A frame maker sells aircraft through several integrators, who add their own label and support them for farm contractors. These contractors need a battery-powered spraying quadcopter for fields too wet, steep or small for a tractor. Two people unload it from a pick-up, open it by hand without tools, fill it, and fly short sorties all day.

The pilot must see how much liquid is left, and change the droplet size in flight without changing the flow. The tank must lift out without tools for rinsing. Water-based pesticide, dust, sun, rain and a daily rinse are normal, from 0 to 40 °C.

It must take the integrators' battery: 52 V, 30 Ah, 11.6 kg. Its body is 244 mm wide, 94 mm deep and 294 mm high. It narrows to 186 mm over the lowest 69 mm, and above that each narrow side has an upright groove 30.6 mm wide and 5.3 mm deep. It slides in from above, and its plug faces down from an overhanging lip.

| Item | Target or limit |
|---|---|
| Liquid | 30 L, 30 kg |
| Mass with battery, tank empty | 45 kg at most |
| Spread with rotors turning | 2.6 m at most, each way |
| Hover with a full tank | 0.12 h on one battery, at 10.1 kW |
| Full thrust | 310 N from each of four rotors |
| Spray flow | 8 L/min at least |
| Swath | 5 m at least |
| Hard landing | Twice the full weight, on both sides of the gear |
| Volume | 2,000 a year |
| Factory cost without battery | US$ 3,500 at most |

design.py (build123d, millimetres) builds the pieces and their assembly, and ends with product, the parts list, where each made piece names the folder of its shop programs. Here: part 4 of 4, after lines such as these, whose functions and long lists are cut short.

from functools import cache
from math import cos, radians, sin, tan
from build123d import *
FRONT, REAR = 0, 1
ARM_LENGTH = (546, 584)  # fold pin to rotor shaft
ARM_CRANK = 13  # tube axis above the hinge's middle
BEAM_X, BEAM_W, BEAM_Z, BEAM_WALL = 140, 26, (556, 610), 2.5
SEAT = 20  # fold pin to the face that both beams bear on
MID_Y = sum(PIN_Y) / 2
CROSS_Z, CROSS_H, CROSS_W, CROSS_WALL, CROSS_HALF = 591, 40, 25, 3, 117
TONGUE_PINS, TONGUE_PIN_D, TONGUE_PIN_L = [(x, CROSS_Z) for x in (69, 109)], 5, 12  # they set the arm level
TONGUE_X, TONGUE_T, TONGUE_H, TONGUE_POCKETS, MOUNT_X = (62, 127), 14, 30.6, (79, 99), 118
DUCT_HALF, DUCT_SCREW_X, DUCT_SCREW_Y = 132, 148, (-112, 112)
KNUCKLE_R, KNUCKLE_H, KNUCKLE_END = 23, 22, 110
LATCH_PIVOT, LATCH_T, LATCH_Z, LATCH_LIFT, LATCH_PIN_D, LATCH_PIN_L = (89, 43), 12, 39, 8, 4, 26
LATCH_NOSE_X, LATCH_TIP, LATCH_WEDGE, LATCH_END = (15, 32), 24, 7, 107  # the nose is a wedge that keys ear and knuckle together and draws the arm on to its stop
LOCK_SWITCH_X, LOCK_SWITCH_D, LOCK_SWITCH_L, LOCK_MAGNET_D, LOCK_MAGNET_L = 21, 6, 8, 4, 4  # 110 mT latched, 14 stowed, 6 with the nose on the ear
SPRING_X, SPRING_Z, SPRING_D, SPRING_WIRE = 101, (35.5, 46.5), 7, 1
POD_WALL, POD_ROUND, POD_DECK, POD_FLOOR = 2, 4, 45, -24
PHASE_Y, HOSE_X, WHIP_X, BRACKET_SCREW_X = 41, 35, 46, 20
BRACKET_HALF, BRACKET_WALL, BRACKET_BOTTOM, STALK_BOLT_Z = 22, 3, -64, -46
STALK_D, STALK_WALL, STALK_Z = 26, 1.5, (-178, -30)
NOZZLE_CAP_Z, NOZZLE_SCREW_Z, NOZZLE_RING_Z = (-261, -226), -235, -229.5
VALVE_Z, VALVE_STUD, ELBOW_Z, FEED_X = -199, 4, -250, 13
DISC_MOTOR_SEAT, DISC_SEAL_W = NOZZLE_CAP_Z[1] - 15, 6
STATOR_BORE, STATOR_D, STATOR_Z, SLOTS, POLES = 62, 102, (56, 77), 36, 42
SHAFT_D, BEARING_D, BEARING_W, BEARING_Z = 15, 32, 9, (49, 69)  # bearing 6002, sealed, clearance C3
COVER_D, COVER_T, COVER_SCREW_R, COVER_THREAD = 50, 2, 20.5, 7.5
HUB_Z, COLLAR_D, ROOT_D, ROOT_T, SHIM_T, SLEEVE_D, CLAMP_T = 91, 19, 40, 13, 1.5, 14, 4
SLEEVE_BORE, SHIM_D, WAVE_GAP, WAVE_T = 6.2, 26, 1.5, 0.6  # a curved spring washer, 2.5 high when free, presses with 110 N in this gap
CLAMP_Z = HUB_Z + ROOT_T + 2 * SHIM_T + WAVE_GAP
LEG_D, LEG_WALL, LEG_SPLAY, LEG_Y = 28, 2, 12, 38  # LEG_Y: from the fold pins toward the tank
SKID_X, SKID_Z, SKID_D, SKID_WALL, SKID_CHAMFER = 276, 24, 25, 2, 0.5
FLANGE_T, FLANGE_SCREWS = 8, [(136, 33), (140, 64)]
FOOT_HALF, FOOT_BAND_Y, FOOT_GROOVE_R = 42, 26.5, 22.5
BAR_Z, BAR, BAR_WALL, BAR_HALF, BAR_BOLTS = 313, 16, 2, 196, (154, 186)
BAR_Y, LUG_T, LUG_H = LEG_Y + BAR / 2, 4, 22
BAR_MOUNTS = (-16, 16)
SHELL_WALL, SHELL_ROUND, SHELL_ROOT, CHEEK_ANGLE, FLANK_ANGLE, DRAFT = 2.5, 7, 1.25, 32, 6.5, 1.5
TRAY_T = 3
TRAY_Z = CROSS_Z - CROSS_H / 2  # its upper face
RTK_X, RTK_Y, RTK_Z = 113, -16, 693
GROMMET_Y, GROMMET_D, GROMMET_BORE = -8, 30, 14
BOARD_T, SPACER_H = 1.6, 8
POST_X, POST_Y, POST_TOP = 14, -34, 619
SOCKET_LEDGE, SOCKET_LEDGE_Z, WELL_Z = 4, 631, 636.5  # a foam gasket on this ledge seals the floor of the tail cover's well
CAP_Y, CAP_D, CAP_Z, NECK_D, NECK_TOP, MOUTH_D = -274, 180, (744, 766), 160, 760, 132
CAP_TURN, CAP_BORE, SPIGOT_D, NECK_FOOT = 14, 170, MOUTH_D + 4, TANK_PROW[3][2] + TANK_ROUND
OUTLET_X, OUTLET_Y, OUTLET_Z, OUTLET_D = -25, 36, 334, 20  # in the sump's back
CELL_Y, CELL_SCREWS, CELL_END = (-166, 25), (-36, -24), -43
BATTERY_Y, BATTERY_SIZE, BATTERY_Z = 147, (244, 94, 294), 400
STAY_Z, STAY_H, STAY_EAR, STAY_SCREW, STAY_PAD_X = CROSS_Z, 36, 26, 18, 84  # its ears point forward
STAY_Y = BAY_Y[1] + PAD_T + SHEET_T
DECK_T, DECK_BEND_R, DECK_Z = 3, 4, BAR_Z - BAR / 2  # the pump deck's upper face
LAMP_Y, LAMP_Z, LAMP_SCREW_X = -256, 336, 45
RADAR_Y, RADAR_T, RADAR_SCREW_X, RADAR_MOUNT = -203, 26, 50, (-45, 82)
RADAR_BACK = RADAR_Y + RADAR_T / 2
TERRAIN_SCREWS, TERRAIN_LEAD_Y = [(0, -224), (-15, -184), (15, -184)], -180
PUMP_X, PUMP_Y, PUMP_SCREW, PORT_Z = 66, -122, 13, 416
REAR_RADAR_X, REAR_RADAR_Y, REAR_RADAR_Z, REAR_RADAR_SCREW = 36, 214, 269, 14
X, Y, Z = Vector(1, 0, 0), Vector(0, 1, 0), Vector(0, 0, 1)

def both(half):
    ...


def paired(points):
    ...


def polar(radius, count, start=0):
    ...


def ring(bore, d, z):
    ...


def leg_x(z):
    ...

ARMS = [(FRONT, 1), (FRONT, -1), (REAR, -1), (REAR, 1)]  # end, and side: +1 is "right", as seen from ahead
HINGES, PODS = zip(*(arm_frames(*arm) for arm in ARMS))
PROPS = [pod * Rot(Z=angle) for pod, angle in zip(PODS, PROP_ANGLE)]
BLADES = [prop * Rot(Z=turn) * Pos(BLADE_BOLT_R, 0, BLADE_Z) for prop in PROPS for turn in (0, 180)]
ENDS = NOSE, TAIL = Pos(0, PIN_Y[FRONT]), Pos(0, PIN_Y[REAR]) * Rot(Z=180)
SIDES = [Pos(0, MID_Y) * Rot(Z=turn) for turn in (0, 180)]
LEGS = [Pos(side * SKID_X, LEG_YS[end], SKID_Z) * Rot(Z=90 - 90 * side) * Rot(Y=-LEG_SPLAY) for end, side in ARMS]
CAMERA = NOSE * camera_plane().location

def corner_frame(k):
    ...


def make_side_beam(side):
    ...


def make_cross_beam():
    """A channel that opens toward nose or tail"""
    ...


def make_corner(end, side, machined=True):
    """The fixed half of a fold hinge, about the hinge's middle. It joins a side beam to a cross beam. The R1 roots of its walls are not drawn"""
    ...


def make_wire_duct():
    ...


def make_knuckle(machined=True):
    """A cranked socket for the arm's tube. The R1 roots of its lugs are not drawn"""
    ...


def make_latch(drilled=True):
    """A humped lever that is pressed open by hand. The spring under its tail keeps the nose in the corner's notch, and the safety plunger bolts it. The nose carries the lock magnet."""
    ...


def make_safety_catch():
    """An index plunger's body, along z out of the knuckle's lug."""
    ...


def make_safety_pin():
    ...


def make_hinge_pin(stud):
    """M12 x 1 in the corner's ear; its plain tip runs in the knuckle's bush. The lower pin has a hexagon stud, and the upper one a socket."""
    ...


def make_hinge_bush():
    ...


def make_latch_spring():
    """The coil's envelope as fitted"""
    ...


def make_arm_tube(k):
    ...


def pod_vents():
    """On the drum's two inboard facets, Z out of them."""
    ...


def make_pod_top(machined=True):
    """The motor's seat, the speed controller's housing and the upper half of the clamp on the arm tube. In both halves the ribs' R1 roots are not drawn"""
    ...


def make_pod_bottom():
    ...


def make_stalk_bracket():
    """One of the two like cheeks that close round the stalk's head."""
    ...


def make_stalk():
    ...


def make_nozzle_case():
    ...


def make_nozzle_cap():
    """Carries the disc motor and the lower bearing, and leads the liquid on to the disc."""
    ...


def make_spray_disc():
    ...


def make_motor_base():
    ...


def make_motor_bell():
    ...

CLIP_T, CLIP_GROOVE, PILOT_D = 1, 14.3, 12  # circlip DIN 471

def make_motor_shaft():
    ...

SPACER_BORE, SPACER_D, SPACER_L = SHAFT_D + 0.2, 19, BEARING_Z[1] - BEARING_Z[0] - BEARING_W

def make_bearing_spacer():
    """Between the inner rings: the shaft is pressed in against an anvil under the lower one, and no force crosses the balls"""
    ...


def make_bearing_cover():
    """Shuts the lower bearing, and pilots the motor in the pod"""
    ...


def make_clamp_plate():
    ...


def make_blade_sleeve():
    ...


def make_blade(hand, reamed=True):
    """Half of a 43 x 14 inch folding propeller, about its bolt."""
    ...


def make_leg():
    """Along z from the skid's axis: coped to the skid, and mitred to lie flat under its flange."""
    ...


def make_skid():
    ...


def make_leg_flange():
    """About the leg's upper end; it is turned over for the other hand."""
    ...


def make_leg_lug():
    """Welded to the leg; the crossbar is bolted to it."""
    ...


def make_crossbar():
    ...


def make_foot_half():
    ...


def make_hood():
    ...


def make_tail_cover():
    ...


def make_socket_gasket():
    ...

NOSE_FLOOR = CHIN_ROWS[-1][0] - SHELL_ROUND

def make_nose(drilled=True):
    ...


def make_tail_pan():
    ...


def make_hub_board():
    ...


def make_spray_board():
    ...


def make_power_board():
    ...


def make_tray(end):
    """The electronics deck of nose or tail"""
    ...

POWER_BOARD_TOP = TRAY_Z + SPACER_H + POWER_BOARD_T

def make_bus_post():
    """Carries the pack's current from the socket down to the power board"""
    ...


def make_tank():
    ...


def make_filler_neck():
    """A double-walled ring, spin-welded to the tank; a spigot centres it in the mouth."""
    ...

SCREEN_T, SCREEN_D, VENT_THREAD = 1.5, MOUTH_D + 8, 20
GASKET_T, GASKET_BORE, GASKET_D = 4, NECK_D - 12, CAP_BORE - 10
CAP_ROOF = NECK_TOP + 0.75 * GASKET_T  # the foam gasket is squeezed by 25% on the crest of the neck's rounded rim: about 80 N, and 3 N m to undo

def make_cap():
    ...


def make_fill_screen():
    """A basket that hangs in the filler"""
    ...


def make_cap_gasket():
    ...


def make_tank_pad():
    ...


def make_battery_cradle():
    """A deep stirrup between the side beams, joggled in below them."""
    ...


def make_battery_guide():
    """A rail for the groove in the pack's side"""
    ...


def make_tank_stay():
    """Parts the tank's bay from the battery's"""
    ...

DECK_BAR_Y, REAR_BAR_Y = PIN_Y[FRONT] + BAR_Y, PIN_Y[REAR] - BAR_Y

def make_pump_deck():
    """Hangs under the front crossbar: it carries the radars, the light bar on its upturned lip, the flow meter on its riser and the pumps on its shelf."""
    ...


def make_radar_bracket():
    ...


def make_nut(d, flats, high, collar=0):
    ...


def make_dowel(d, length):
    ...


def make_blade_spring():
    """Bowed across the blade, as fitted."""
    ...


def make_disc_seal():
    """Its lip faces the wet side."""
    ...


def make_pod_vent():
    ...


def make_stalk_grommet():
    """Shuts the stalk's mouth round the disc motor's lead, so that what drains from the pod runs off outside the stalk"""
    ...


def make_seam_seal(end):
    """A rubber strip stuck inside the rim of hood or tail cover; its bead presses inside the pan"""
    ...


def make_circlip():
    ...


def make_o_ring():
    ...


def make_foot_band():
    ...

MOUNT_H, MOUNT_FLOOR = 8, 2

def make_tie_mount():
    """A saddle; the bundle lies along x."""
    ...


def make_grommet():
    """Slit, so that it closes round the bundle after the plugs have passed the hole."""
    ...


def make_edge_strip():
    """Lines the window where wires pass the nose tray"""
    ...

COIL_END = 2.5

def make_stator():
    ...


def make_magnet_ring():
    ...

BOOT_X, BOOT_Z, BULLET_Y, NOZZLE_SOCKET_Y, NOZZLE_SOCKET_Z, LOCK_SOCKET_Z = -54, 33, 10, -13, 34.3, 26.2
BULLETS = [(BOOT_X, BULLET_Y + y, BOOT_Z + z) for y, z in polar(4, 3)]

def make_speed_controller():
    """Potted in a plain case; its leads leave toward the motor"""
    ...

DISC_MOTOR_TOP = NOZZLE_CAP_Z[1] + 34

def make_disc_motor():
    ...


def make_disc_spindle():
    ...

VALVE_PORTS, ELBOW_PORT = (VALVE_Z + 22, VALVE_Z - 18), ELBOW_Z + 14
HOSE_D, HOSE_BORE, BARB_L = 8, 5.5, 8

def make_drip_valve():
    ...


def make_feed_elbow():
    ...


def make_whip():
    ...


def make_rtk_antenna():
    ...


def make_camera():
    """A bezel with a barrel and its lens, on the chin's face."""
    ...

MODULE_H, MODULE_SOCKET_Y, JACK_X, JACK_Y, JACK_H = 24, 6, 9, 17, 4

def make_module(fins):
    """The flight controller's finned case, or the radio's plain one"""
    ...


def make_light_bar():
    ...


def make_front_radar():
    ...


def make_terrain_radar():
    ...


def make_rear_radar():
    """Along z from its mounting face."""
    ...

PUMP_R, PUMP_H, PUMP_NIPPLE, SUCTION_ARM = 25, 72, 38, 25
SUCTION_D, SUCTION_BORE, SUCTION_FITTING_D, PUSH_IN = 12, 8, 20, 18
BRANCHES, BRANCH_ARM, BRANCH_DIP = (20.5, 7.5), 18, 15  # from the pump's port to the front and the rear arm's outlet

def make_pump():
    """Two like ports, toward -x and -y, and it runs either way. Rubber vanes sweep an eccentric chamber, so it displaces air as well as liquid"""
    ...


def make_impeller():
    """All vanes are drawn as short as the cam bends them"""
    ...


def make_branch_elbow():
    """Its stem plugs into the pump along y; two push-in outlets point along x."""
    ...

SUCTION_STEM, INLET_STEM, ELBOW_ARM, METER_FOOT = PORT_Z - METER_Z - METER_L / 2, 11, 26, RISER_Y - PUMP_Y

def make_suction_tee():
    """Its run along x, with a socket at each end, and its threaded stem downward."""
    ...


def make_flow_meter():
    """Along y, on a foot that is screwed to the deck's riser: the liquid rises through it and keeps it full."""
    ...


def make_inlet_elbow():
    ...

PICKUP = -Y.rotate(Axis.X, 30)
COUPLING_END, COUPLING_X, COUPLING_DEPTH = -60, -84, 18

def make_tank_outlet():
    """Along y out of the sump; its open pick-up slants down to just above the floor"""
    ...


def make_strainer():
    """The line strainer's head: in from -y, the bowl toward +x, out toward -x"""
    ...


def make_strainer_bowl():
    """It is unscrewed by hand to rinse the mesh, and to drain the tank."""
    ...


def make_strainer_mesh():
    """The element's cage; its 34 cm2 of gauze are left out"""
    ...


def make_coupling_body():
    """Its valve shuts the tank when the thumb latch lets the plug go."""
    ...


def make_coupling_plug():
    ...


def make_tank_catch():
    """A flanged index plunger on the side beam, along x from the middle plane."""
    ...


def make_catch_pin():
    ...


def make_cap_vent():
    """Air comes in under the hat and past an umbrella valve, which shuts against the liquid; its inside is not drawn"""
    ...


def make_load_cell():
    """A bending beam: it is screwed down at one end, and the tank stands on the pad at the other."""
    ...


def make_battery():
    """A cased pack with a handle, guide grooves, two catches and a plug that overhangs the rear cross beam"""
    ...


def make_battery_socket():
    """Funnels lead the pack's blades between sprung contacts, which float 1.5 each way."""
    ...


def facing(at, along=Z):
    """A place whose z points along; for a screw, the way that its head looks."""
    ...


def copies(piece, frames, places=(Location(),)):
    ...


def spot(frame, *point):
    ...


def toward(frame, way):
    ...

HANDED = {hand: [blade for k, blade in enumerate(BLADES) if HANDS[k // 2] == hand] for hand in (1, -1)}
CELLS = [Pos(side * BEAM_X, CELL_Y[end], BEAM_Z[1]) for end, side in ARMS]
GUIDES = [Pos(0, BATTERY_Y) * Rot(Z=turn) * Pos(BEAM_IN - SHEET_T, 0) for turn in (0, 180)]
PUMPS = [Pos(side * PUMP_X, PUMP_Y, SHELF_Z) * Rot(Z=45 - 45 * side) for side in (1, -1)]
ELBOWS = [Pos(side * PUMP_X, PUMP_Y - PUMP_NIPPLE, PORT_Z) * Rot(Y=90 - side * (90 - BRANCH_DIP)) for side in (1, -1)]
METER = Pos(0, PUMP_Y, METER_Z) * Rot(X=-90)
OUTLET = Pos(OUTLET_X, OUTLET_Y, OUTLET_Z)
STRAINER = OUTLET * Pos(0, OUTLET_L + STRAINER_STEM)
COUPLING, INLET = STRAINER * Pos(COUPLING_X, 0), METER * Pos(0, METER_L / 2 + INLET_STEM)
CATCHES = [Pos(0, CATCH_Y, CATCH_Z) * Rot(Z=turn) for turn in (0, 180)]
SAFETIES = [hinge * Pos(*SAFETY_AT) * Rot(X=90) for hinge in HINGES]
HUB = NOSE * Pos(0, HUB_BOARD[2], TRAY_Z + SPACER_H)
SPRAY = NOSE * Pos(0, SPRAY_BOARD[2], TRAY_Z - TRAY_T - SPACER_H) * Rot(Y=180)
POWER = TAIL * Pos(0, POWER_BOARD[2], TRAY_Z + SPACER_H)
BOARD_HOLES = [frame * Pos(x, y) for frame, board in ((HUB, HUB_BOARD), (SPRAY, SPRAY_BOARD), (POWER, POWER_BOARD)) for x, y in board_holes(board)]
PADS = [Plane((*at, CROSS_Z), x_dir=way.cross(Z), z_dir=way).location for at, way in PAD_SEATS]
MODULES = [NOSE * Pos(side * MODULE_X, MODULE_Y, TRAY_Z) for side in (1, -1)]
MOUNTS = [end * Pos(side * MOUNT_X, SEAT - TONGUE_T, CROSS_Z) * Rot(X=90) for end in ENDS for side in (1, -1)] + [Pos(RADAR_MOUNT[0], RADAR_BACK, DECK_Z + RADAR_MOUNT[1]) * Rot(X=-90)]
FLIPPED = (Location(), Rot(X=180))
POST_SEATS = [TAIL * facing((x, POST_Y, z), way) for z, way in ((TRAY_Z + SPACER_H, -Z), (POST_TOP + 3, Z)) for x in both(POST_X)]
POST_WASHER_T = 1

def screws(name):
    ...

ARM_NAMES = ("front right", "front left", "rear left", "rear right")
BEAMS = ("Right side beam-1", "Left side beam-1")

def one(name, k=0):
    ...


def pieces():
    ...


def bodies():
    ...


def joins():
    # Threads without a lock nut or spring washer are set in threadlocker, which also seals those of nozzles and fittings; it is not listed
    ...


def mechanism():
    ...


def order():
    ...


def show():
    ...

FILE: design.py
#
# Rails: flight and payload have fuses, trunks, converters and CAN buses of their own
#   VBAT    52 V (58.8 charged), 195 A in loaded hover   pack, socket, bus posts, power board J1 and J2
#   VAVI    52 V, 0.25 A, 2 A fuse        power board F3, flight trunk, hub board's two flight converters
#   VCTRL   12 V, 0.4 A                   through a diode from each flight converter: either keeps it up
#   VRADIO  12 V, 0.5 A                   the second flight converter; each limits its current to 1.5 A
#   VAUX    52 V, 3 A (5.4 for seconds), 6.3 A fuse    power board F1, payload trunk, hub board's payload converter, spray board
#   +12V    12 V, 0.7 A                   hub board's payload converter
#   VRADAR  52 V, 1 A fuse                power board F2
#   +5V, +3V3   0.2 A                     spray board's regulators, which limit their current
# Loads
#   rotor motors     a speed controller each: VBAT on 6 mm2 (48 A in hover, falling to 21 as the tank empties; 115 A for seconds) and CAN in the arm's harness, then phase leads of 10 mm2 (69 and 125 A)
#   disc motors      drivers of their own: 52 V, 2.3 A and a speed signal from the speed controller's protected output, down the stalk
#   arm lock switches   to the speed controller, which reports them on CAN; a latch that isn't home blocks arming
#   pumps            drivers of their own: 52 V, 1.2 A through a 3 A fuse each, and a speed signal, from spray board J2 and J3
#   light bar, front radar (52 V), flow meter, terrain radar (12 V)   through a fuse each, from spray board J4 to J7
#   load cells       +5V from spray board J8 and J9
#   flight controller, radio   VCTRL and VRADIO from hub board J2 and J3; the antennas on coax
#   camera           from the payload converter through a 0.5 A fuse, hub board J6
#   rear radar       VRADAR and the payload's CAN (AUXH, AUXL) from power board J10
# There is no stop button: the radio's stop command cuts all drives through CAN, and the pack's own switch takes the supply away.

WIRE_COLOURS = {"GND": "black", "CANH": "yellow", "CANL": "green", "AUXH": "violet", "AUXL": "white", "TX": "blue", "RX": "grey", "+5V": "brown"}
WIRE_COLOURS |= dict.fromkeys("VBAT VAVI VAUX VRADAR VDISC VPUMP1 VPUMP2".split(), "red") | dict.fromkeys("+12V VCTRL VRADIO VCAM VFLOW VLAMP VFRONT VDOWN".split(), "orange")
HOSE, COAX = {"kind": "PU hose 8x5.5 clear", "d": 8}, {"kind": "RG178 coax", "d": 1.8}


def end_on(copy, frame, at, out, by="lead", row=None):
    return {"on": copy, "by": by, "at": spot(frame, *at), "out": toward(frame, out)} | ({"row": toward(frame, row)} if row else {})


def header(board, number):
    return {"board": f"{board} board-1", "ref": f"J{number}"}


def cores(nets, amps, pins=None):
    """One core for each net, from pin 1 on; the first two carry the supply."""
    return [[net, str(pins[n] if pins else n + 1), str(n + 1), WIRE_COLOURS.get(net, "white"), amps if n < 2 else 0.02] for n, net in enumerate(nets.split())]


def cable(mm2, start, end, nets, amps, pins=None):
    return {"kind": f"{len(nets.split())}x{mm2} twisted cable", "from": start, "to": end, "cores": cores(nets, amps, pins)}


def wires(size, start, end, listed):
    return [[net, f"{start}.{a}", f"{end}.{b}", f"{size} {colour}", amps] for net, a, b, colour, amps in listed]


def through(frame, *points, side=1):
    return [spot(frame, side * x, y, z) for x, y, z in points]


def inboard(end, side, *points):
    """Points in the nose's or the tail's frame, on one side of the product."""
    return through(ENDS[end], *points, side=side if end == FRONT else -side)


def link(name, after, start, end, length, points, **content):
    """A harness of one run, from "a" to "b"."""
    return {"name": name, "after": after, "ends": {"a": start, "b": end}, "runs": [["a", length, *points, "b"]], **content}


def ducted(side, x, d):
    """The holds at both ends of a duct, where a bundle d across is taped under the side beam, and the run between them."""
    reach = DUCT_HALF - 15
    holds = {key: {"by": "tape", "on": BEAMS[side < 0], "at": [side * x, MID_Y + y, BEAM_Z[0] - d / 2], "along": [0, 1, 0]} for key, y in zip(("fore", "aft"), both(reach))}
    return holds, {"via": ["fore", 2 * reach, "aft"], "in": one("Wire duct", side < 0)}


def arm_harness(k):
    """Power, CAN, hose and, on front arms, the whip's coax. They are led through the tube on the bench, while the pod is open;
    once the arm is pinned, they go on across the fold's axis to a tie on the corner."""
    (end, side), pod, esc = ARMS[k], PODS[k], one("Speed controller", k)
    near = lambda *points: inboard(end, side, *points)
    ends = {
        "esc": end_on(esc, pod, (BOOT_X, -2, BOOT_Z), X, row=Z),
        "valve": end_on(one("Drip valve", k), pod, (HOSE_X, 0, VALVE_PORTS[0]), Z, "fitting"),
        "pump": end_on(one("Branch elbow", side < 0), ELBOWS[side < 0], (BRANCH_ARM, -BRANCHES[end], 0), X, "fitting"),
        "power": header("Power", 3 + k),
        "can": header("Hub", 4 + k) if end == FRONT else header("Power", 6 + k),
    }
    holds = {
        "pod": {"at": spot(pod, -62, 0, 0), "along": toward(pod, X)},
        "corner": {"tie": one("Tie mount", k), "at": near((MOUNT_X, -9, CROSS_Z))[0], "along": [1, 0, 0]},
    }
    runs = [
        ["pod", 122, *through(pod, (-32, -2, -6), (-12, -2, 13), (-32, -2, BOOT_Z)), "esc"],
        ["pod", 260, *through(pod, (-30, 7, 2), (0, 9, 3), (22, 4, -6), (HOSE_X, 0, POD_FLOOR), (HOSE_X, 0, -100)), "valve"],
        {"via": ["pod", ARM_LENGTH[end] + 7, *through(HINGES[k], (300, 0, ARM_CRANK), (60, 0, 8), (20, 0, 2)), *near((165, -6, CROSS_Z), (140, -8, CROSS_Z)), "corner"], "cover": "braid"},
    ]
    cables = [HOSE | {"from": "pump", "to": "valve"}, cable(0.14, "esc", "can", "CANH CANL GND", 0.05, (3, 4, 5))]
    if end == FRONT:
        ends["whip"] = end_on(one("Whip antenna", k), pod, (WHIP_X, 0, POD_FLOOR + 8), Z)
        ends["radio"] = end_on("Radio-1", MODULES[1], (side * JACK_X, JACK_Y, MODULE_H + JACK_H), Z, "SMA") | {"fitted_in_place": True}
        cables.append(COAX | {"from": "whip", "to": "radio"})
        across = [(100, -10, 598), (70, -12, 620), (-40, -14, 626), (-70, -36, 630)] if side > 0 else [(102, -12, 600), (96, -22, 624), (93, -38, 628)]
        tapes, duct = ducted(side, 136.8, 11)
        holds |= tapes
        down = near((98, -16, 586), (86, -22, 570), (88, -14, 553), (100, 8, 550), (116, 34, 543), (133, 64, 539))
        up = inboard(REAR, side, (139, 74, 538), (133, 30, 536.5), (116, 6, 543), (107, -20, 548), (104, -38, 572), (101, -44, 608), (87, -52, 630), (72, -60, 624))
        runs += [
            ["pod", 140, *through(pod, (-30, -10, 0), (10, -17, 4), (36, -12, 8), (WHIP_X, -2, -4)), "whip"],
            ["corner", 240 if side > 0 else 90, *near(*across), "radio"],
            ["corner", 120, *near((95, -12, 596), (70, -22, 608), (50, -40, 614)), "can"],
            {"via": ["corner", 238, *down, "fore"], "cover": "braid"}, duct, {"via": ["aft", 303, *up, "power"], "cover": "braid"},
            ["corner", 310, *near((98, -9, 586), (86, -9, 562), (94, 1, 537), (112, 22, 522), (130, 42, 503), (146, 60, 470), (146, 84, 430), (122, 98, 406)), "pump"],
        ]
    else:
        runs += [
            ["corner", 90, *near((100, -14, 597), (84, -28, 608), (70, -42, 606)), "can"],
            ["corner", 140, *near((98, -10, 596), (78, -18, 616), (60, -34, 634), (46, -53, 632)), "power"],
            ["corner", 565, *near((98, -9, 586), (86, -9, 562), (95, 1, 539), (116, 15, 531), (133, 34, 524), (141, 64, 510), (150, 120, 455), (160, 220, 408), (158, 320, 398), (130, 378, 401)), "pump"],
        ]
    for key, item in (ends | holds).items():
        if key in ("pump", "power", "can", "radio", "corner", "fore", "aft"):
            item["after"] = one("Latch pin", k)
    supply = wires("6 mm2 silicone", "power", "esc", cores("GND VBAT", 48))
    return {"name": f"{ARM_NAMES[k].capitalize()} arm", "after": one("Lock switch", k), "ends": ends, "holds": holds, "runs": runs, "wires": supply, "cables": cables}


def pod_harnesses(k):
    arm, pod, esc, switch = ARM_NAMES[k].capitalize(), PODS[k], one("Speed controller", k), one("Lock switch", k)
    phases = [[net, n, n, colour, 69] for n, (net, colour) in enumerate(zip("UVW", ("yellow", "blue", "orange")), 1)]
    bullets = end_on(esc, pod, (BOOT_X, BULLET_Y, BOOT_Z), X, "bullet") | {"pins": {str(n): spot(pod, *at) for n, at in enumerate(BULLETS, 1)}, "amps": 80, "mm2": 10}  # 5.5 mm gold bullets
    return [
        link(
            f"{arm} phases", switch, bullets, end_on(one("Stator", k), pod, (0, PHASE_Y, STATOR_Z[0] - COIL_END), -Z), 84,
            through(pod, (-24, 15, 28), (-8, 27, 22), (0, PHASE_Y - 2, 32)), wires=wires("10 mm2 silicone", "a", "b", phases),
        ),
        link(
            f"{arm} disc lead", switch, end_on(esc, pod, (BOOT_X, NOZZLE_SOCKET_Y, NOZZLE_SOCKET_Z), X, "JST XH 3", Z) | {"fitted_in_place": True},
            end_on(one("Disc motor", k), pod, (0, 0, DISC_MOTOR_TOP), Z), 282,
            through(pod, (-25, -14, 31), (-3, -10, 12), (0, 0, POD_FLOOR), (0, 0, STALK_Z[1]), (-6.5, 0, STALK_BOLT_Z), (0, 0, -110)), cables=[cable(0.34, "a", "b", "VDISC GND SPEED", 2.3)],
        ),
        link(
            f"{arm} lock lead", switch, end_on(esc, pod, (BOOT_X, NOZZLE_SOCKET_Y, LOCK_SOCKET_Z), X, "JST GH 3", Y),
            end_on(switch, HINGES[k], (LOCK_SWITCH_X, 0, KNUCKLE_H - LOCK_SWITCH_L), -Z), ARM_LENGTH[ARMS[k][0]] - 12,
            through(pod, (-36, -13, 22), (-34, -9, 13), (-60, -8, 12)) + through(HINGES[k], (250, -13, ARM_CRANK), (50, -11, 12), (30, -8, 10)),
            wires=wires("AWG28", "a", "b", cores("+5V GND LOCK", 0.01)),
        ),
    ]


def side_harnesses(n):
    side, name, front, rear = (1, -1)[n], ("Right", "Left")[n], n, 3 - n
    on_beam = lambda *points: through(Pos(Z=BEAM_Z[1]), *points, side=side)
    rtk = [(110, -20, 655), (98, -36, 632)] if side > 0 else [(108, -18, 650), (80, -24, 636), (-40, -26, 636), (-70, -38, 632)]
    return [
        {
            "name": f"{name} load cells", "after": "Latch pin-4",
            "ends": {"board": header("Spray", 8 + n) | {"keyed": f"label {name[0]}"}} | {key: end_on(one("Load cell", k), CELLS[k], (0, CELL_END, 5), -Y) for key, k in (("front", front), ("rear", rear))},
            "holds": {key: {"by": "tape", "on": BEAMS[n], "at": on_beam(at)[0], "along": [0, 1, 0]} for key, at in (("middle", (131, -100, 2)), ("fore", (134, -240, 3)))},
            "runs": [
                ["rear", 86, "middle", 143, *on_beam((130, -170, 2)), "fore"], ["front", 32, "fore"],
                ["fore", 212, *inboard(FRONT, side, (122, 26, 616), (109, 10, 616), (106, -14, 615), (102, -27, 598), (92, -28, 566), (76, -34, 541), (52, -37, 529)), "board"],
            ],
            "cables": [cable(0.14, "board", key, f"+5V GND W{k + 1}", 0.01, (1, 2, pin)) for key, k, pin in (("front", front, 3), ("rear", rear, 4))],
        },
        link(
            f"{name} RTK lead", "Latch pin-4", end_on(one("RTK antenna", n), NOSE, (side * RTK_X, RTK_Y, RTK_Z - 9), -Z),
            end_on("Flight controller-1", MODULES[0], (side * JACK_X, JACK_Y, MODULE_H + JACK_H), Z, "SMA"), (130, 290)[n], inboard(FRONT, side, *rtk), cables=[COAX | {"from": "a", "to": "b"}],
        ),
    ]


def belly_harness():
    """From all that the pump deck carries, round the front radar, to the spray board. The six plugs pass up through the bare hole
    in the nose, one by one, and are plugged while the nose hangs 60 below its place; the split grommet and the tie come last."""
    here, gland = Location(), (*polar(21, 1, 225)[0], PUMP_H - 6)
    units = {  # header, end, core size, nets, amps, free length in the nose and beyond the tie, the way from the tie
        "right pump": (2, end_on("Pump-1", PUMPS[0], gland, -X - Y), 0.34, "VPUMP1 GND PWM1", 1.2, 71, 135, [(-10, -174, 398), (16, -166, 436)]),
        "left pump": (3, end_on("Pump-2", PUMPS[1], gland, -X - Y), 0.34, "VPUMP2 GND PWM2", 1.2, 71, 125, [(-16, -174, 398), (-10, -170, 425), (-28, -159, 448)]),
        "meter": (4, end_on("Flow meter-1", METER, (15, 0, 0), X), 0.14, "VFLOW GND FLOW", 0.1, 68, 140, [(0, -174, 378), (28, -166, 358), (35, -150, 352), (34, -130, 355)]),
        "lamp": (5, end_on("Light bar-1", here, (-80, LAMP_Y, LAMP_Z), Y), 0.34, "VLAMP LAMP", 0.35, 66, 182, [(-22, -180, 378), (-22, -182, 354), (-55, -181, 342), (-79, -196, LAMP_Z)]),
        "radar": (6, end_on("Front radar-1", here, (24, RADAR_BACK, 360), Y), 0.14, "VFRONT GND AUXH AUXL", 0.08, 66, 100, [(0, -172, 384), (20, -171, 369)]),
        "terrain": (7, end_on("Terrain radar-1", here, (0, TERRAIN_LEAD_Y, DECK_Z - DECK_T + 10), Z), 0.14, "VDOWN GND AUXH AUXL", 0.2, 66, 108, [(-9, -178, 378)]),
    }
    belly = {
        "name": "Belly", "after": "Fill screen-1", "ends": {}, "cables": [],
        "holds": {"fan": {"at": spot(NOSE, 0, GROMMET_Y - 4, 490), "along": [0, 0, 1]}, "tie": {"tie": "Tie mount-5", "at": spot(MOUNTS[4], 0, 0, MOUNT_H + 6.5), "along": [1, 0, 0], "after": "Grommet-1"}},
        "runs": [{"via": ["fan", 243, spot(NOSE, 0, GROMMET_Y, NOSE_FLOOR), [-10, -280, 432], [-42, -254, 420], [-76, -226, 404], [-85, -200, 393], [-72, -180, 388], "tie"], "cover": "braid"}],
    }
    for name, (number, end, mm2, nets, amps, inside, outside, way) in units.items():
        belly["ends"] |= {f"J{number}": header("Spray", number), name: end}
        belly["runs"] += [[f"J{number}", inside, "fan"], ["tie", outside, *through(here, *way), name]]
        belly["cables"].append(cable(mm2, f"J{number}", name, nets, amps))
    return belly


def rear_radar_harness():
    on_bar = {f"bar {n}": {"tie": "Crossbar-2", "at": [-x, REAR_BAR_Y - BAR / 2 - 2, BAR_Z], "along": [1, 0, 0]} for n, x in enumerate((50, 125), 1)}
    on_leg = {f"leg {n}": {"tie": "Leg-3", "at": spot(LEGS[2], -LEG_D / 2 - 2, 0, z), "along": toward(LEGS[2], Z)} for n, z in enumerate((370, 470), 1)}
    into_tail = inboard(REAR, -1, (150, 22, 522), (134, 0, 548), (116, -14, 571), (101, -22, 590), (84, -26, 602), (58, -32, 606))
    return {
        "name": "Rear radar", "after": "Latch pin-4", "holds": on_bar | on_leg,
        "ends": {"radar": end_on("Rear radar-1", Pos(REAR_RADAR_X, REAR_RADAR_Y, REAR_RADAR_Z), (-7, -29, 0), -Y), "board": header("Power", 10)},
        "runs": [["radar", 108, [22, 166, 275], [-10, 164, 296], "bar 1", 76, "bar 2", 108, [-146, 164, 324], [-170, 174, 342], "leg 1", 101, "leg 2", 225, *into_tail, "board"]],
        "cables": [cable(0.14, "board", "radar", "VRADAR GND AUXH AUXL", 0.06)],
    }


def trunk(name, side, hub, power, nets, amps):
    """Supply and CAN from the power board to the hub board, through the duct on one side."""
    tapes, duct = ducted(side, 128.1, 5.7)
    down = inboard(FRONT, side, (42, -34, 620), (66, -28, 606), (74, -27, 570), (82, -22, 544), (102, 8, 540), (112, 36, 534), (125, 68, 535))
    up = inboard(REAR, side, (130.3, 108, 551), (130.2, 78, 544.5), (130.2, 54, 544.5), (126, 32, 544.5), (112, 8, 555), (99, -17, 561), (94, -27, 586), (84, -33, 612), (60, -38, 622))
    label = {"keyed": f"label {name}"}
    return {
        "name": f"{name} trunk", "after": "Latch pin-4", "ends": {"hub": header("Hub", hub) | label, "power": header("Power", power) | label}, "holds": tapes,
        "runs": [["hub", 310, *down, "fore"], duct, ["aft", 290, *up, "power"]], "cables": [cable(0.5, "hub", "power", nets, amps)],
    }


def deck_harnesses():
    def module(name, n, number, nets, amps):
        plug = end_on(f"{name}-1", MODULES[n], (0, MODULE_SOCKET_Y, MODULE_H), Z, f"JST GH {len(nets.split())}", X)
        way = inboard(FRONT, (1, -1)[n], (48, -73, 606), (72, -60, 614))
        return link(name, "Board screw-8", header("Hub", number), plug, 75, way, wires=wires("AWG26", "a", "b", cores(nets, amps)))

    spray = cores("VAUX GND +12V AUXH AUXL GND", 2.8)
    spray[2][4] = spray[5][4] = 0.45
    return [
        module("Flight controller", 0, 2, "VCTRL GND CANH CANL TX RX AUXH AUXL", 0.4),
        module("Radio", 1, 3, "VRADIO GND TX RX VIDEO", 0.5),
        link("Spray link", "Board screw-8", header("Hub", 7), header("Spray", 1), 165, through(NOSE, (13, -36, 612), (18, -14, 595), (20, -13, 550), (24, -26, 526)), wires=wires("AWG20", "a", "b", spray)),
        trunk("Flight", 1, 1, 7, "VAVI GND CANH CANL", 0.25), trunk("Payload", -1, 8, 11, "VAUX GND AUXH AUXL", 3),
        link(
            "Camera", "Latch pin-4", header("Hub", 6), end_on("Camera-1", CAMERA, (0, 0, 0), -Z), 225,
            through(NOSE, (-17, -28, 608), (-19, -14, 590), (-22, -13, 556), (-38, -20, 526), (-28, -48, 514), (-5, -68, 509)), cables=[cable(0.14, "a", "b", "VCAM GND VIDEO", 0.25)],
        ),
    ]


def suction_line():
    """A free loop from the tank's coupling to the flow meter, too soft to bear on the weighing."""
    start, end = end_on("Coupling plug-1", COUPLING, (0, -ELBOW_ARM, 0), -Y, "fitting"), end_on("Inlet elbow-1", INLET, (-ELBOW_ARM, 0, 0), -X, "fitting")
    way = [[OUTLET_X + COUPLING_X, -20, OUTLET_Z], [-85, -100, 328]]
    return link("Suction line", "Coupling plug-1", start, end, 212, way, cables=[{"kind": "PU hose 12x8 clear", "d": SUCTION_D, "from": "a", "to": "b"}])


def harnesses():
    arms = [harness for k in range(4) for harness in (*pod_harnesses(k), arm_harness(k))]
    return [*arms, *deck_harnesses(), *side_harnesses(0), *side_harnesses(1), rear_radar_harness(), belly_harness(), suction_line()]


if __name__ == "__main__":
    lock_nut = make_nut(5, 8, 4.7, 1.5)
    leg_top = leg_x(BEAM_Z[0] - FLANGE_T)
    bearing_seats = [Pos(Z=z) for z in BEARING_Z]
    assembly = Compound(children=[
        Location() * make_side_beam(1),  # Right side beam-1
        Location() * make_side_beam(-1),  # Left side beam-1
        *copies(make_cross_beam(), ENDS),  # Cross beam
        corner_frame(0) * make_corner(FRONT, 1),  # Front right corner-1
        corner_frame(1) * make_corner(FRONT, -1),  # Front left corner-1
        corner_frame(2) * make_corner(REAR, -1),  # Rear left corner-1
        corner_frame(3) * make_corner(REAR, 1),  # Rear right corner-1
        *screws("Beam screw"),  # Beam screw
        *screws("Cross beam screw"),  # Cross beam screw
        *copies(ring(3, TONGUE_PIN_D, (0, TONGUE_PIN_L)), ENDS, [facing((side * x, SEAT + CROSS_WALL, z), -Y) for side in (1, -1) for x, z in TONGUE_PINS]),  # Cross beam pin
        *copies(make_wire_duct(), SIDES),  # Wire duct
        *screws("Duct screw"),  # Duct screw
        *copies(make_tie_mount(), MOUNTS),  # Tie mount
        *screws("Mount screw"),  # Mount screw
        *copies(make_leg(), LEGS),  # Leg
        *copies(make_skid(), SIDES, [Pos(SKID_X, 0, SKID_Z) * Rot(X=90)]),  # Skid
        *copies(make_leg_flange(), ENDS, [Pos(side * leg_top, LEG_Y, BEAM_Z[0] - FLANGE_T / 2) * Rot(Y=90 - 90 * side) for side in (1, -1)]),  # Leg flange
        *copies(make_leg_lug(), ENDS, [Pos(0, LEG_Y - LUG_T / 2, BAR_Z) * Rot(Z=turn) * Rot(X=90) for turn in (0, 180)]),  # Leg lug
        *screws("Leg screw"),  # Leg screw
        *copies(make_crossbar(), ENDS, [Pos(0, BAR_Y, BAR_Z)]),  # Crossbar
        *screws("Crossbar bolt"),  # Crossbar bolt
        *copies(lock_nut, ENDS, [facing(p, Y) for p in paired([(x, LEG_Y + BAR, BAR_Z) for x in BAR_BOLTS])]),  # Crossbar nut
        *copies(make_foot_half(), LEGS, [Rot(Z=turn) * Plane((0, 0, 0), x_dir=Z, z_dir=Y).location for turn in (0, 180)]),  # Foot half
        *copies(make_foot_band(), LEGS, [Plane((0, y, 0), x_dir=(0.6, 0, 0.8), z_dir=Y).location for y in both(FOOT_BAND_Y)]),  # Foot band
        *copies(make_knuckle(), HINGES),  # Knuckle
        *copies(make_hinge_bush(), HINGES, FLIPPED),  # Hinge bush
        *copies(make_hinge_pin(stud=True), HINGES, FLIPPED[1:]),  # Hinge pin
        *copies(make_hinge_pin(stud=False), HINGES),  # Top hinge pin
        *copies(make_dowel(LOCK_SWITCH_D, LOCK_SWITCH_L), HINGES, [Pos(LOCK_SWITCH_X, 0, KNUCKLE_H - LOCK_SWITCH_L)]),  # Lock switch
        *copies(make_dowel(LOCK_MAGNET_D, LOCK_MAGNET_L), HINGES, [Pos(LOCK_SWITCH_X, 0, LATCH_TIP)]),  # Lock magnet
        *copies(make_latch(), HINGES),  # Latch
        *copies(make_dowel(LATCH_PIN_D, LATCH_PIN_L), HINGES, [facing((LATCH_PIVOT[0], -LATCH_PIN_L / 2, LATCH_PIVOT[1]), Y)]),  # Latch pin
        *copies(make_latch_spring(), HINGES, [Pos(SPRING_X, 0, SPRING_Z[0])]),  # Latch spring
        *copies(make_safety_catch(), SAFETIES),  # Safety catch
        *copies(make_safety_pin(), SAFETIES),  # Safety pin
        HINGES[0] * make_arm_tube(0),  # Front right arm tube-1
        HINGES[1] * make_arm_tube(1),  # Front left arm tube-1
        HINGES[2] * make_arm_tube(2),  # Rear left arm tube-1
        HINGES[3] * make_arm_tube(3),  # Rear right arm tube-1
        *screws("Tube screw"),  # Tube screw
        *copies(make_pod_top(), PODS),  # Pod top
        *copies(make_pod_bottom(), PODS),  # Pod bottom
        *screws("Pod screw"),  # Pod screw
        *copies(make_pod_vent(), PODS, [facing(*vent) for vent in pod_vents()]),  # Pod vent
        *copies(make_speed_controller(), PODS),  # Speed controller
        *screws("Controller screw"),  # Controller screw
        *screws("Motor screw"),  # Motor screw
        *copies(make_motor_base(), PODS),  # Motor base
        *copies(make_stator(), PODS),  # Stator
        *copies(ring(20.5, BEARING_D, (0, BEARING_W)), PODS, bearing_seats),  # Motor bearing outer ring
        *copies(ring(SHAFT_D, 20.4, (0, BEARING_W)), PODS, bearing_seats),  # Motor bearing inner ring
        *copies(make_bearing_spacer(), PODS, [Pos(Z=BEARING_Z[1] - SPACER_L / 2)]),  # Bearing spacer
        *copies(make_bearing_cover(), PODS, [Pos(Z=POD_DECK - COVER_T)]),  # Bearing cover
        *screws("Cover screw"),  # Cover screw
        *copies(make_magnet_ring(), PROPS),  # Magnet ring
        *copies(make_motor_bell(), PROPS),  # Motor bell
        *copies(make_motor_shaft(), PROPS),  # Motor shaft
        *copies(make_circlip(), PROPS, [Pos(Z=BEARING_Z[0] - CLIP_T)]),  # Circlip
        *copies(make_blade(1), HANDED[1]),  # Anticlockwise blade
        *copies(make_blade(-1), HANDED[-1]),  # Clockwise blade
        *copies(make_blade_sleeve(), BLADES, [Pos(Z=WAVE_GAP / 2)]),  # Blade sleeve
        *copies(ring(SLEEVE_D + 0.2, SHIM_D, (0, SHIM_T)), BLADES, [Pos(Z=-ROOT_T / 2 - SHIM_T), Pos(Z=ROOT_T / 2)]),  # Blade washer

        *copies(make_blade_spring(), BLADES, [Pos(Z=ROOT_T / 2 + SHIM_T)]),  # Blade spring
        *copies(make_clamp_plate(), PROPS, [Pos(Z=CLAMP_Z)]),  # Clamp plate
        *screws("Blade bolt"),  # Blade bolt
        *copies(make_stalk_bracket(), PODS, [Location(), Rot(Z=180)]),  # Stalk bracket
        *screws("Bracket screw"),  # Bracket screw
        *copies(make_nut(5, 8, 4.7), PODS, [Pos(x, 0, POD_FLOOR - BRACKET_WALL - 4.75) * Rot(Z=90) for x in both(BRACKET_SCREW_X)]),  # Bracket nut
        *copies(make_stalk(), PODS),  # Stalk
        *copies(make_stalk_grommet(), PODS, [Pos(Z=STALK_Z[1])]),  # Stalk grommet
        *screws("Stalk bolt"),  # Stalk bolt
        *copies(lock_nut, PODS, [facing((0, -BRACKET_HALF, STALK_BOLT_Z), -Y)]),  # Stalk nut
        *copies(make_nozzle_case(), PODS),  # Nozzle case
        *copies(make_nozzle_cap(), PODS),  # Nozzle cap
        *copies(make_o_ring(), PODS, [Pos(Z=NOZZLE_RING_Z)]),  # Nozzle O-ring
        *screws("Nozzle screw"),  # Nozzle screw
        *copies(make_disc_motor(), PODS),  # Disc motor
        *copies(make_disc_spindle(), PODS),  # Disc spindle
        *screws("Disc motor screw"),  # Disc motor screw
        *copies(ring(8.6, 16, (0, 5)), PODS, [Pos(Z=NOZZLE_CAP_Z[0] + DISC_SEAL_W)]),  # Disc bearing outer ring
        *copies(ring(5, 8.5, (0, 5)), PODS, [Pos(Z=NOZZLE_CAP_Z[0] + DISC_SEAL_W)]),  # Disc bearing inner ring
        *copies(make_disc_seal(), PODS, [Pos(Z=NOZZLE_CAP_Z[0])]),  # Disc seal
        *copies(make_spray_disc(), PODS),  # Spray disc
        *screws("Disc screw"),  # Disc screw
        *copies(make_drip_valve(), PODS),  # Drip valve
        *copies(make_feed_elbow(), PODS),  # Feed elbow
        *copies(ring(HOSE_BORE, HOSE_D, (ELBOW_PORT, VALVE_PORTS[1])), PODS, [Pos(HOSE_X, 0)]),  # Feed hose
        *copies(make_whip(), PODS[:2], [Pos(WHIP_X, 0, POD_FLOOR)]),  # Whip antenna
        *copies(make_nut(6, 10, 3), PODS[:2], [Pos(WHIP_X, 0, POD_FLOOR + POD_WALL) * Rot(Z=90)]),  # Whip nut
        NOSE * make_hood(),  # Hood-1
        NOSE * make_nose(),  # Nose-1
        TAIL * make_tail_cover(),  # Tail cover-1
        TAIL * make_tail_pan(),  # Tail pan-1
        NOSE * make_seam_seal(FRONT),  # Hood seal-1
        TAIL * make_seam_seal(REAR),  # Tail seal-1
        *screws("Lid screw"),  # Lid screw
        *screws("Pan screw"),  # Pan screw
        NOSE * Pos(0, GROMMET_Y, NOSE_FLOOR) * make_grommet(),  # Grommet-1
        *copies(make_rtk_antenna(), [NOSE], [Pos(side * RTK_X, RTK_Y, RTK_Z) for side in (1, -1)]),  # RTK antenna
        *copies(make_nut(10, 16, 5), [NOSE], [Pos(side * RTK_X, RTK_Y, RTK_Z - SHELL_WALL - 5) for side in (1, -1)]),  # RTK nut
        CAMERA * make_camera(),  # Camera-1
        *screws("Camera screw"),  # Camera screw
        NOSE * Pos(Z=TRAY_Z - TRAY_T) * make_tray(FRONT),  # Nose tray-1
        TAIL * Pos(Z=TRAY_Z - TRAY_T) * make_tray(REAR),  # Tail tray-1
        NOSE * Pos(Z=TRAY_Z - TRAY_T) * make_edge_strip(),  # Edge strip-1
        *screws("Tray screw"),  # Tray screw
        HUB * make_hub_board(),  # Hub board-1
        SPRAY * make_spray_board(),  # Spray board-1
        POWER * make_power_board(),  # Power board-1
        *copies(ring(3.2, 6, (-SPACER_H, 0)), BOARD_HOLES),  # Board spacer
        *screws("Board screw"),  # Board screw
        *screws("Power board screw"),  # Power board screw
        MODULES[0] * make_module(True),  # Flight controller-1
        MODULES[1] * make_module(False),  # Radio-1
        *screws("Module screw"),  # Module screw
        *copies(make_bus_post(), [TAIL], [Pos(x, POST_Y, POWER_BOARD_TOP) for x in both(POST_X)]),  # Bus post
        *copies(ring(5.3, 10, (0, POST_WASHER_T)), POST_SEATS),  # Post washer
        *screws("Post screw"),  # Post screw
        TAIL * make_battery_socket(),  # Battery socket-1
        *screws("Socket screw"),  # Socket screw
        TAIL * Pos(Z=SOCKET_LEDGE_Z) * make_socket_gasket(),  # Socket gasket-1
        Pos(0, BATTERY_Y) * make_battery_cradle(),  # Battery cradle-1
        *copies(make_battery_guide(), GUIDES),  # Battery guide
        *screws("Guide screw"),  # Guide screw
        Pos(0, BATTERY_Y) * make_battery(),  # Battery-1
        Pos(0, STAY_Y, STAY_Z) * Rot(Z=180) * make_tank_stay(),  # Tank stay-1
        *screws("Stay screw"),  # Stay screw
        *copies(make_tank_pad(), PADS),  # Tank pad
        *copies(make_load_cell(), CELLS),  # Load cell
        *screws("Load cell screw"),  # Load cell screw
        *copies(make_tank_catch(), CATCHES),  # Tank catch
        *copies(make_catch_pin(), CATCHES),  # Catch pin
        *screws("Catch screw"),  # Catch screw
        Location() * make_tank(),  # Tank-1
        Pos(0, CAP_Y) * make_filler_neck(),  # Filler neck-1
        Pos(0, CAP_Y) * make_fill_screen(),  # Fill screen-1
        Pos(0, CAP_Y, CAP_ROOF - GASKET_T) * make_cap_gasket(),  # Cap gasket-1
        Pos(0, CAP_Y) * Rot(Z=CAP_TURN) * make_cap(),  # Cap-1
        Pos(0, CAP_Y, CAP_Z[1]) * make_cap_vent(),  # Cap vent-1
        Pos(0, CAP_Y, CAP_ROOF - 5) * make_nut(VENT_THREAD, 26, 5),  # Vent nut-1
        OUTLET * make_tank_outlet(),  # Tank outlet-1
        STRAINER * make_strainer(),  # Outlet strainer-1
        STRAINER * make_strainer_mesh(),  # Strainer mesh-1
        STRAINER * make_strainer_bowl(),  # Strainer bowl-1
        STRAINER * make_coupling_body(),  # Coupling body-1
        COUPLING * make_coupling_plug(),  # Coupling plug-1
        INLET * make_inlet_elbow(),  # Inlet elbow-1
        METER * make_flow_meter(),  # Flow meter-1
        *screws("Meter screw"),  # Meter screw
        Pos(0, PUMP_Y, PORT_Z) * make_suction_tee(),  # Suction tee-1
        *copies(ring(SUCTION_BORE, SUCTION_D, (SUCTION_ARM - PUSH_IN, PUMP_X - PUMP_NIPPLE + PUSH_IN)), [facing((0, PUMP_Y, PORT_Z), way) for way in (X, -X)]),  # Suction hose
        Location() * make_pump_deck(),  # Pump deck-1
        *screws("Deck bolt"),  # Deck bolt
        *copies(lock_nut, ENDS, [Pos(x, BAR_Y, DECK_Z + BAR) for x in BAR_MOUNTS]),  # Deck nut
        *copies(make_pump(), PUMPS),  # Pump
        *copies(make_impeller(), PUMPS),  # Pump impeller
        *copies(make_branch_elbow(), ELBOWS),  # Branch elbow
        *screws("Pump screw"),  # Pump screw
        Pos(0, LAMP_Y, LAMP_Z) * make_light_bar(),  # Light bar-1
        *screws("Lamp screw"),  # Lamp screw
        Pos(0, RADAR_Y, DECK_Z) * make_front_radar(),  # Front radar-1
        *screws("Front radar screw"),  # Front radar screw
        Pos(0, RADAR_Y, DECK_Z - DECK_T) * make_terrain_radar(),  # Terrain radar-1
        *screws("Terrain radar screw"),  # Terrain radar screw
        Location() * make_radar_bracket(),  # Radar bracket-1
        Pos(REAR_RADAR_X, REAR_RADAR_Y, REAR_RADAR_Z) * Rot(Y=-90) * make_rear_radar(),  # Rear radar-1
        *screws("Rear radar screw"),  # Rear radar screw
    ])

    product = {
        "name": "Agricultural spraying quadcopter, 30 L",
        "yearly": 2000,
        "pieces": pieces(),
        "bodies": bodies(),
        "joins": joins(),
        **mechanism(),
        "tools": [{"on": "Tank-1", "at": [0, -85, 520], "payload_kg": 30}],
        "carries": [{"on": ["Tank-1"], "newtons": 295}],
        "balances": True,  # it flies
        "order": order(),
        "harnesses": harnesses(),
        "show": show(),
        "spec": {
            "grams": 40000,
            "volts": 52, "watts": 10100, "run_hours": 0.12,  # in loaded hover
            "loads": [{"on": one("Motor base", k), "newtons": 310, "way": [0, 0, 1]} for k in (0, 3)],  # full thrust
            "flows": [
                {"of": "water", "bar": 0.04, "in": spot(OUTLET, *(20 * PICKUP)), "out": spot(COUPLING, 0, 2 - ELBOW_ARM, 0), "bore": 6},
                {"of": "water", "bar": 0.04, "in": spot(INLET, 2 - ELBOW_ARM, 0, 0), "out": [PUMP_X - PUMP_R, PUMP_Y, PORT_Z], "bore": 6},
                {"of": "water", "bar": 0.5, "in": spot(PODS[0], HOSE_X, 0, VALVE_PORTS[0] - 2), "out": spot(PODS[0], FEED_X, 0, NOZZLE_CAP_Z[0] + 1), "bore": 3},
            ],
        },
    }
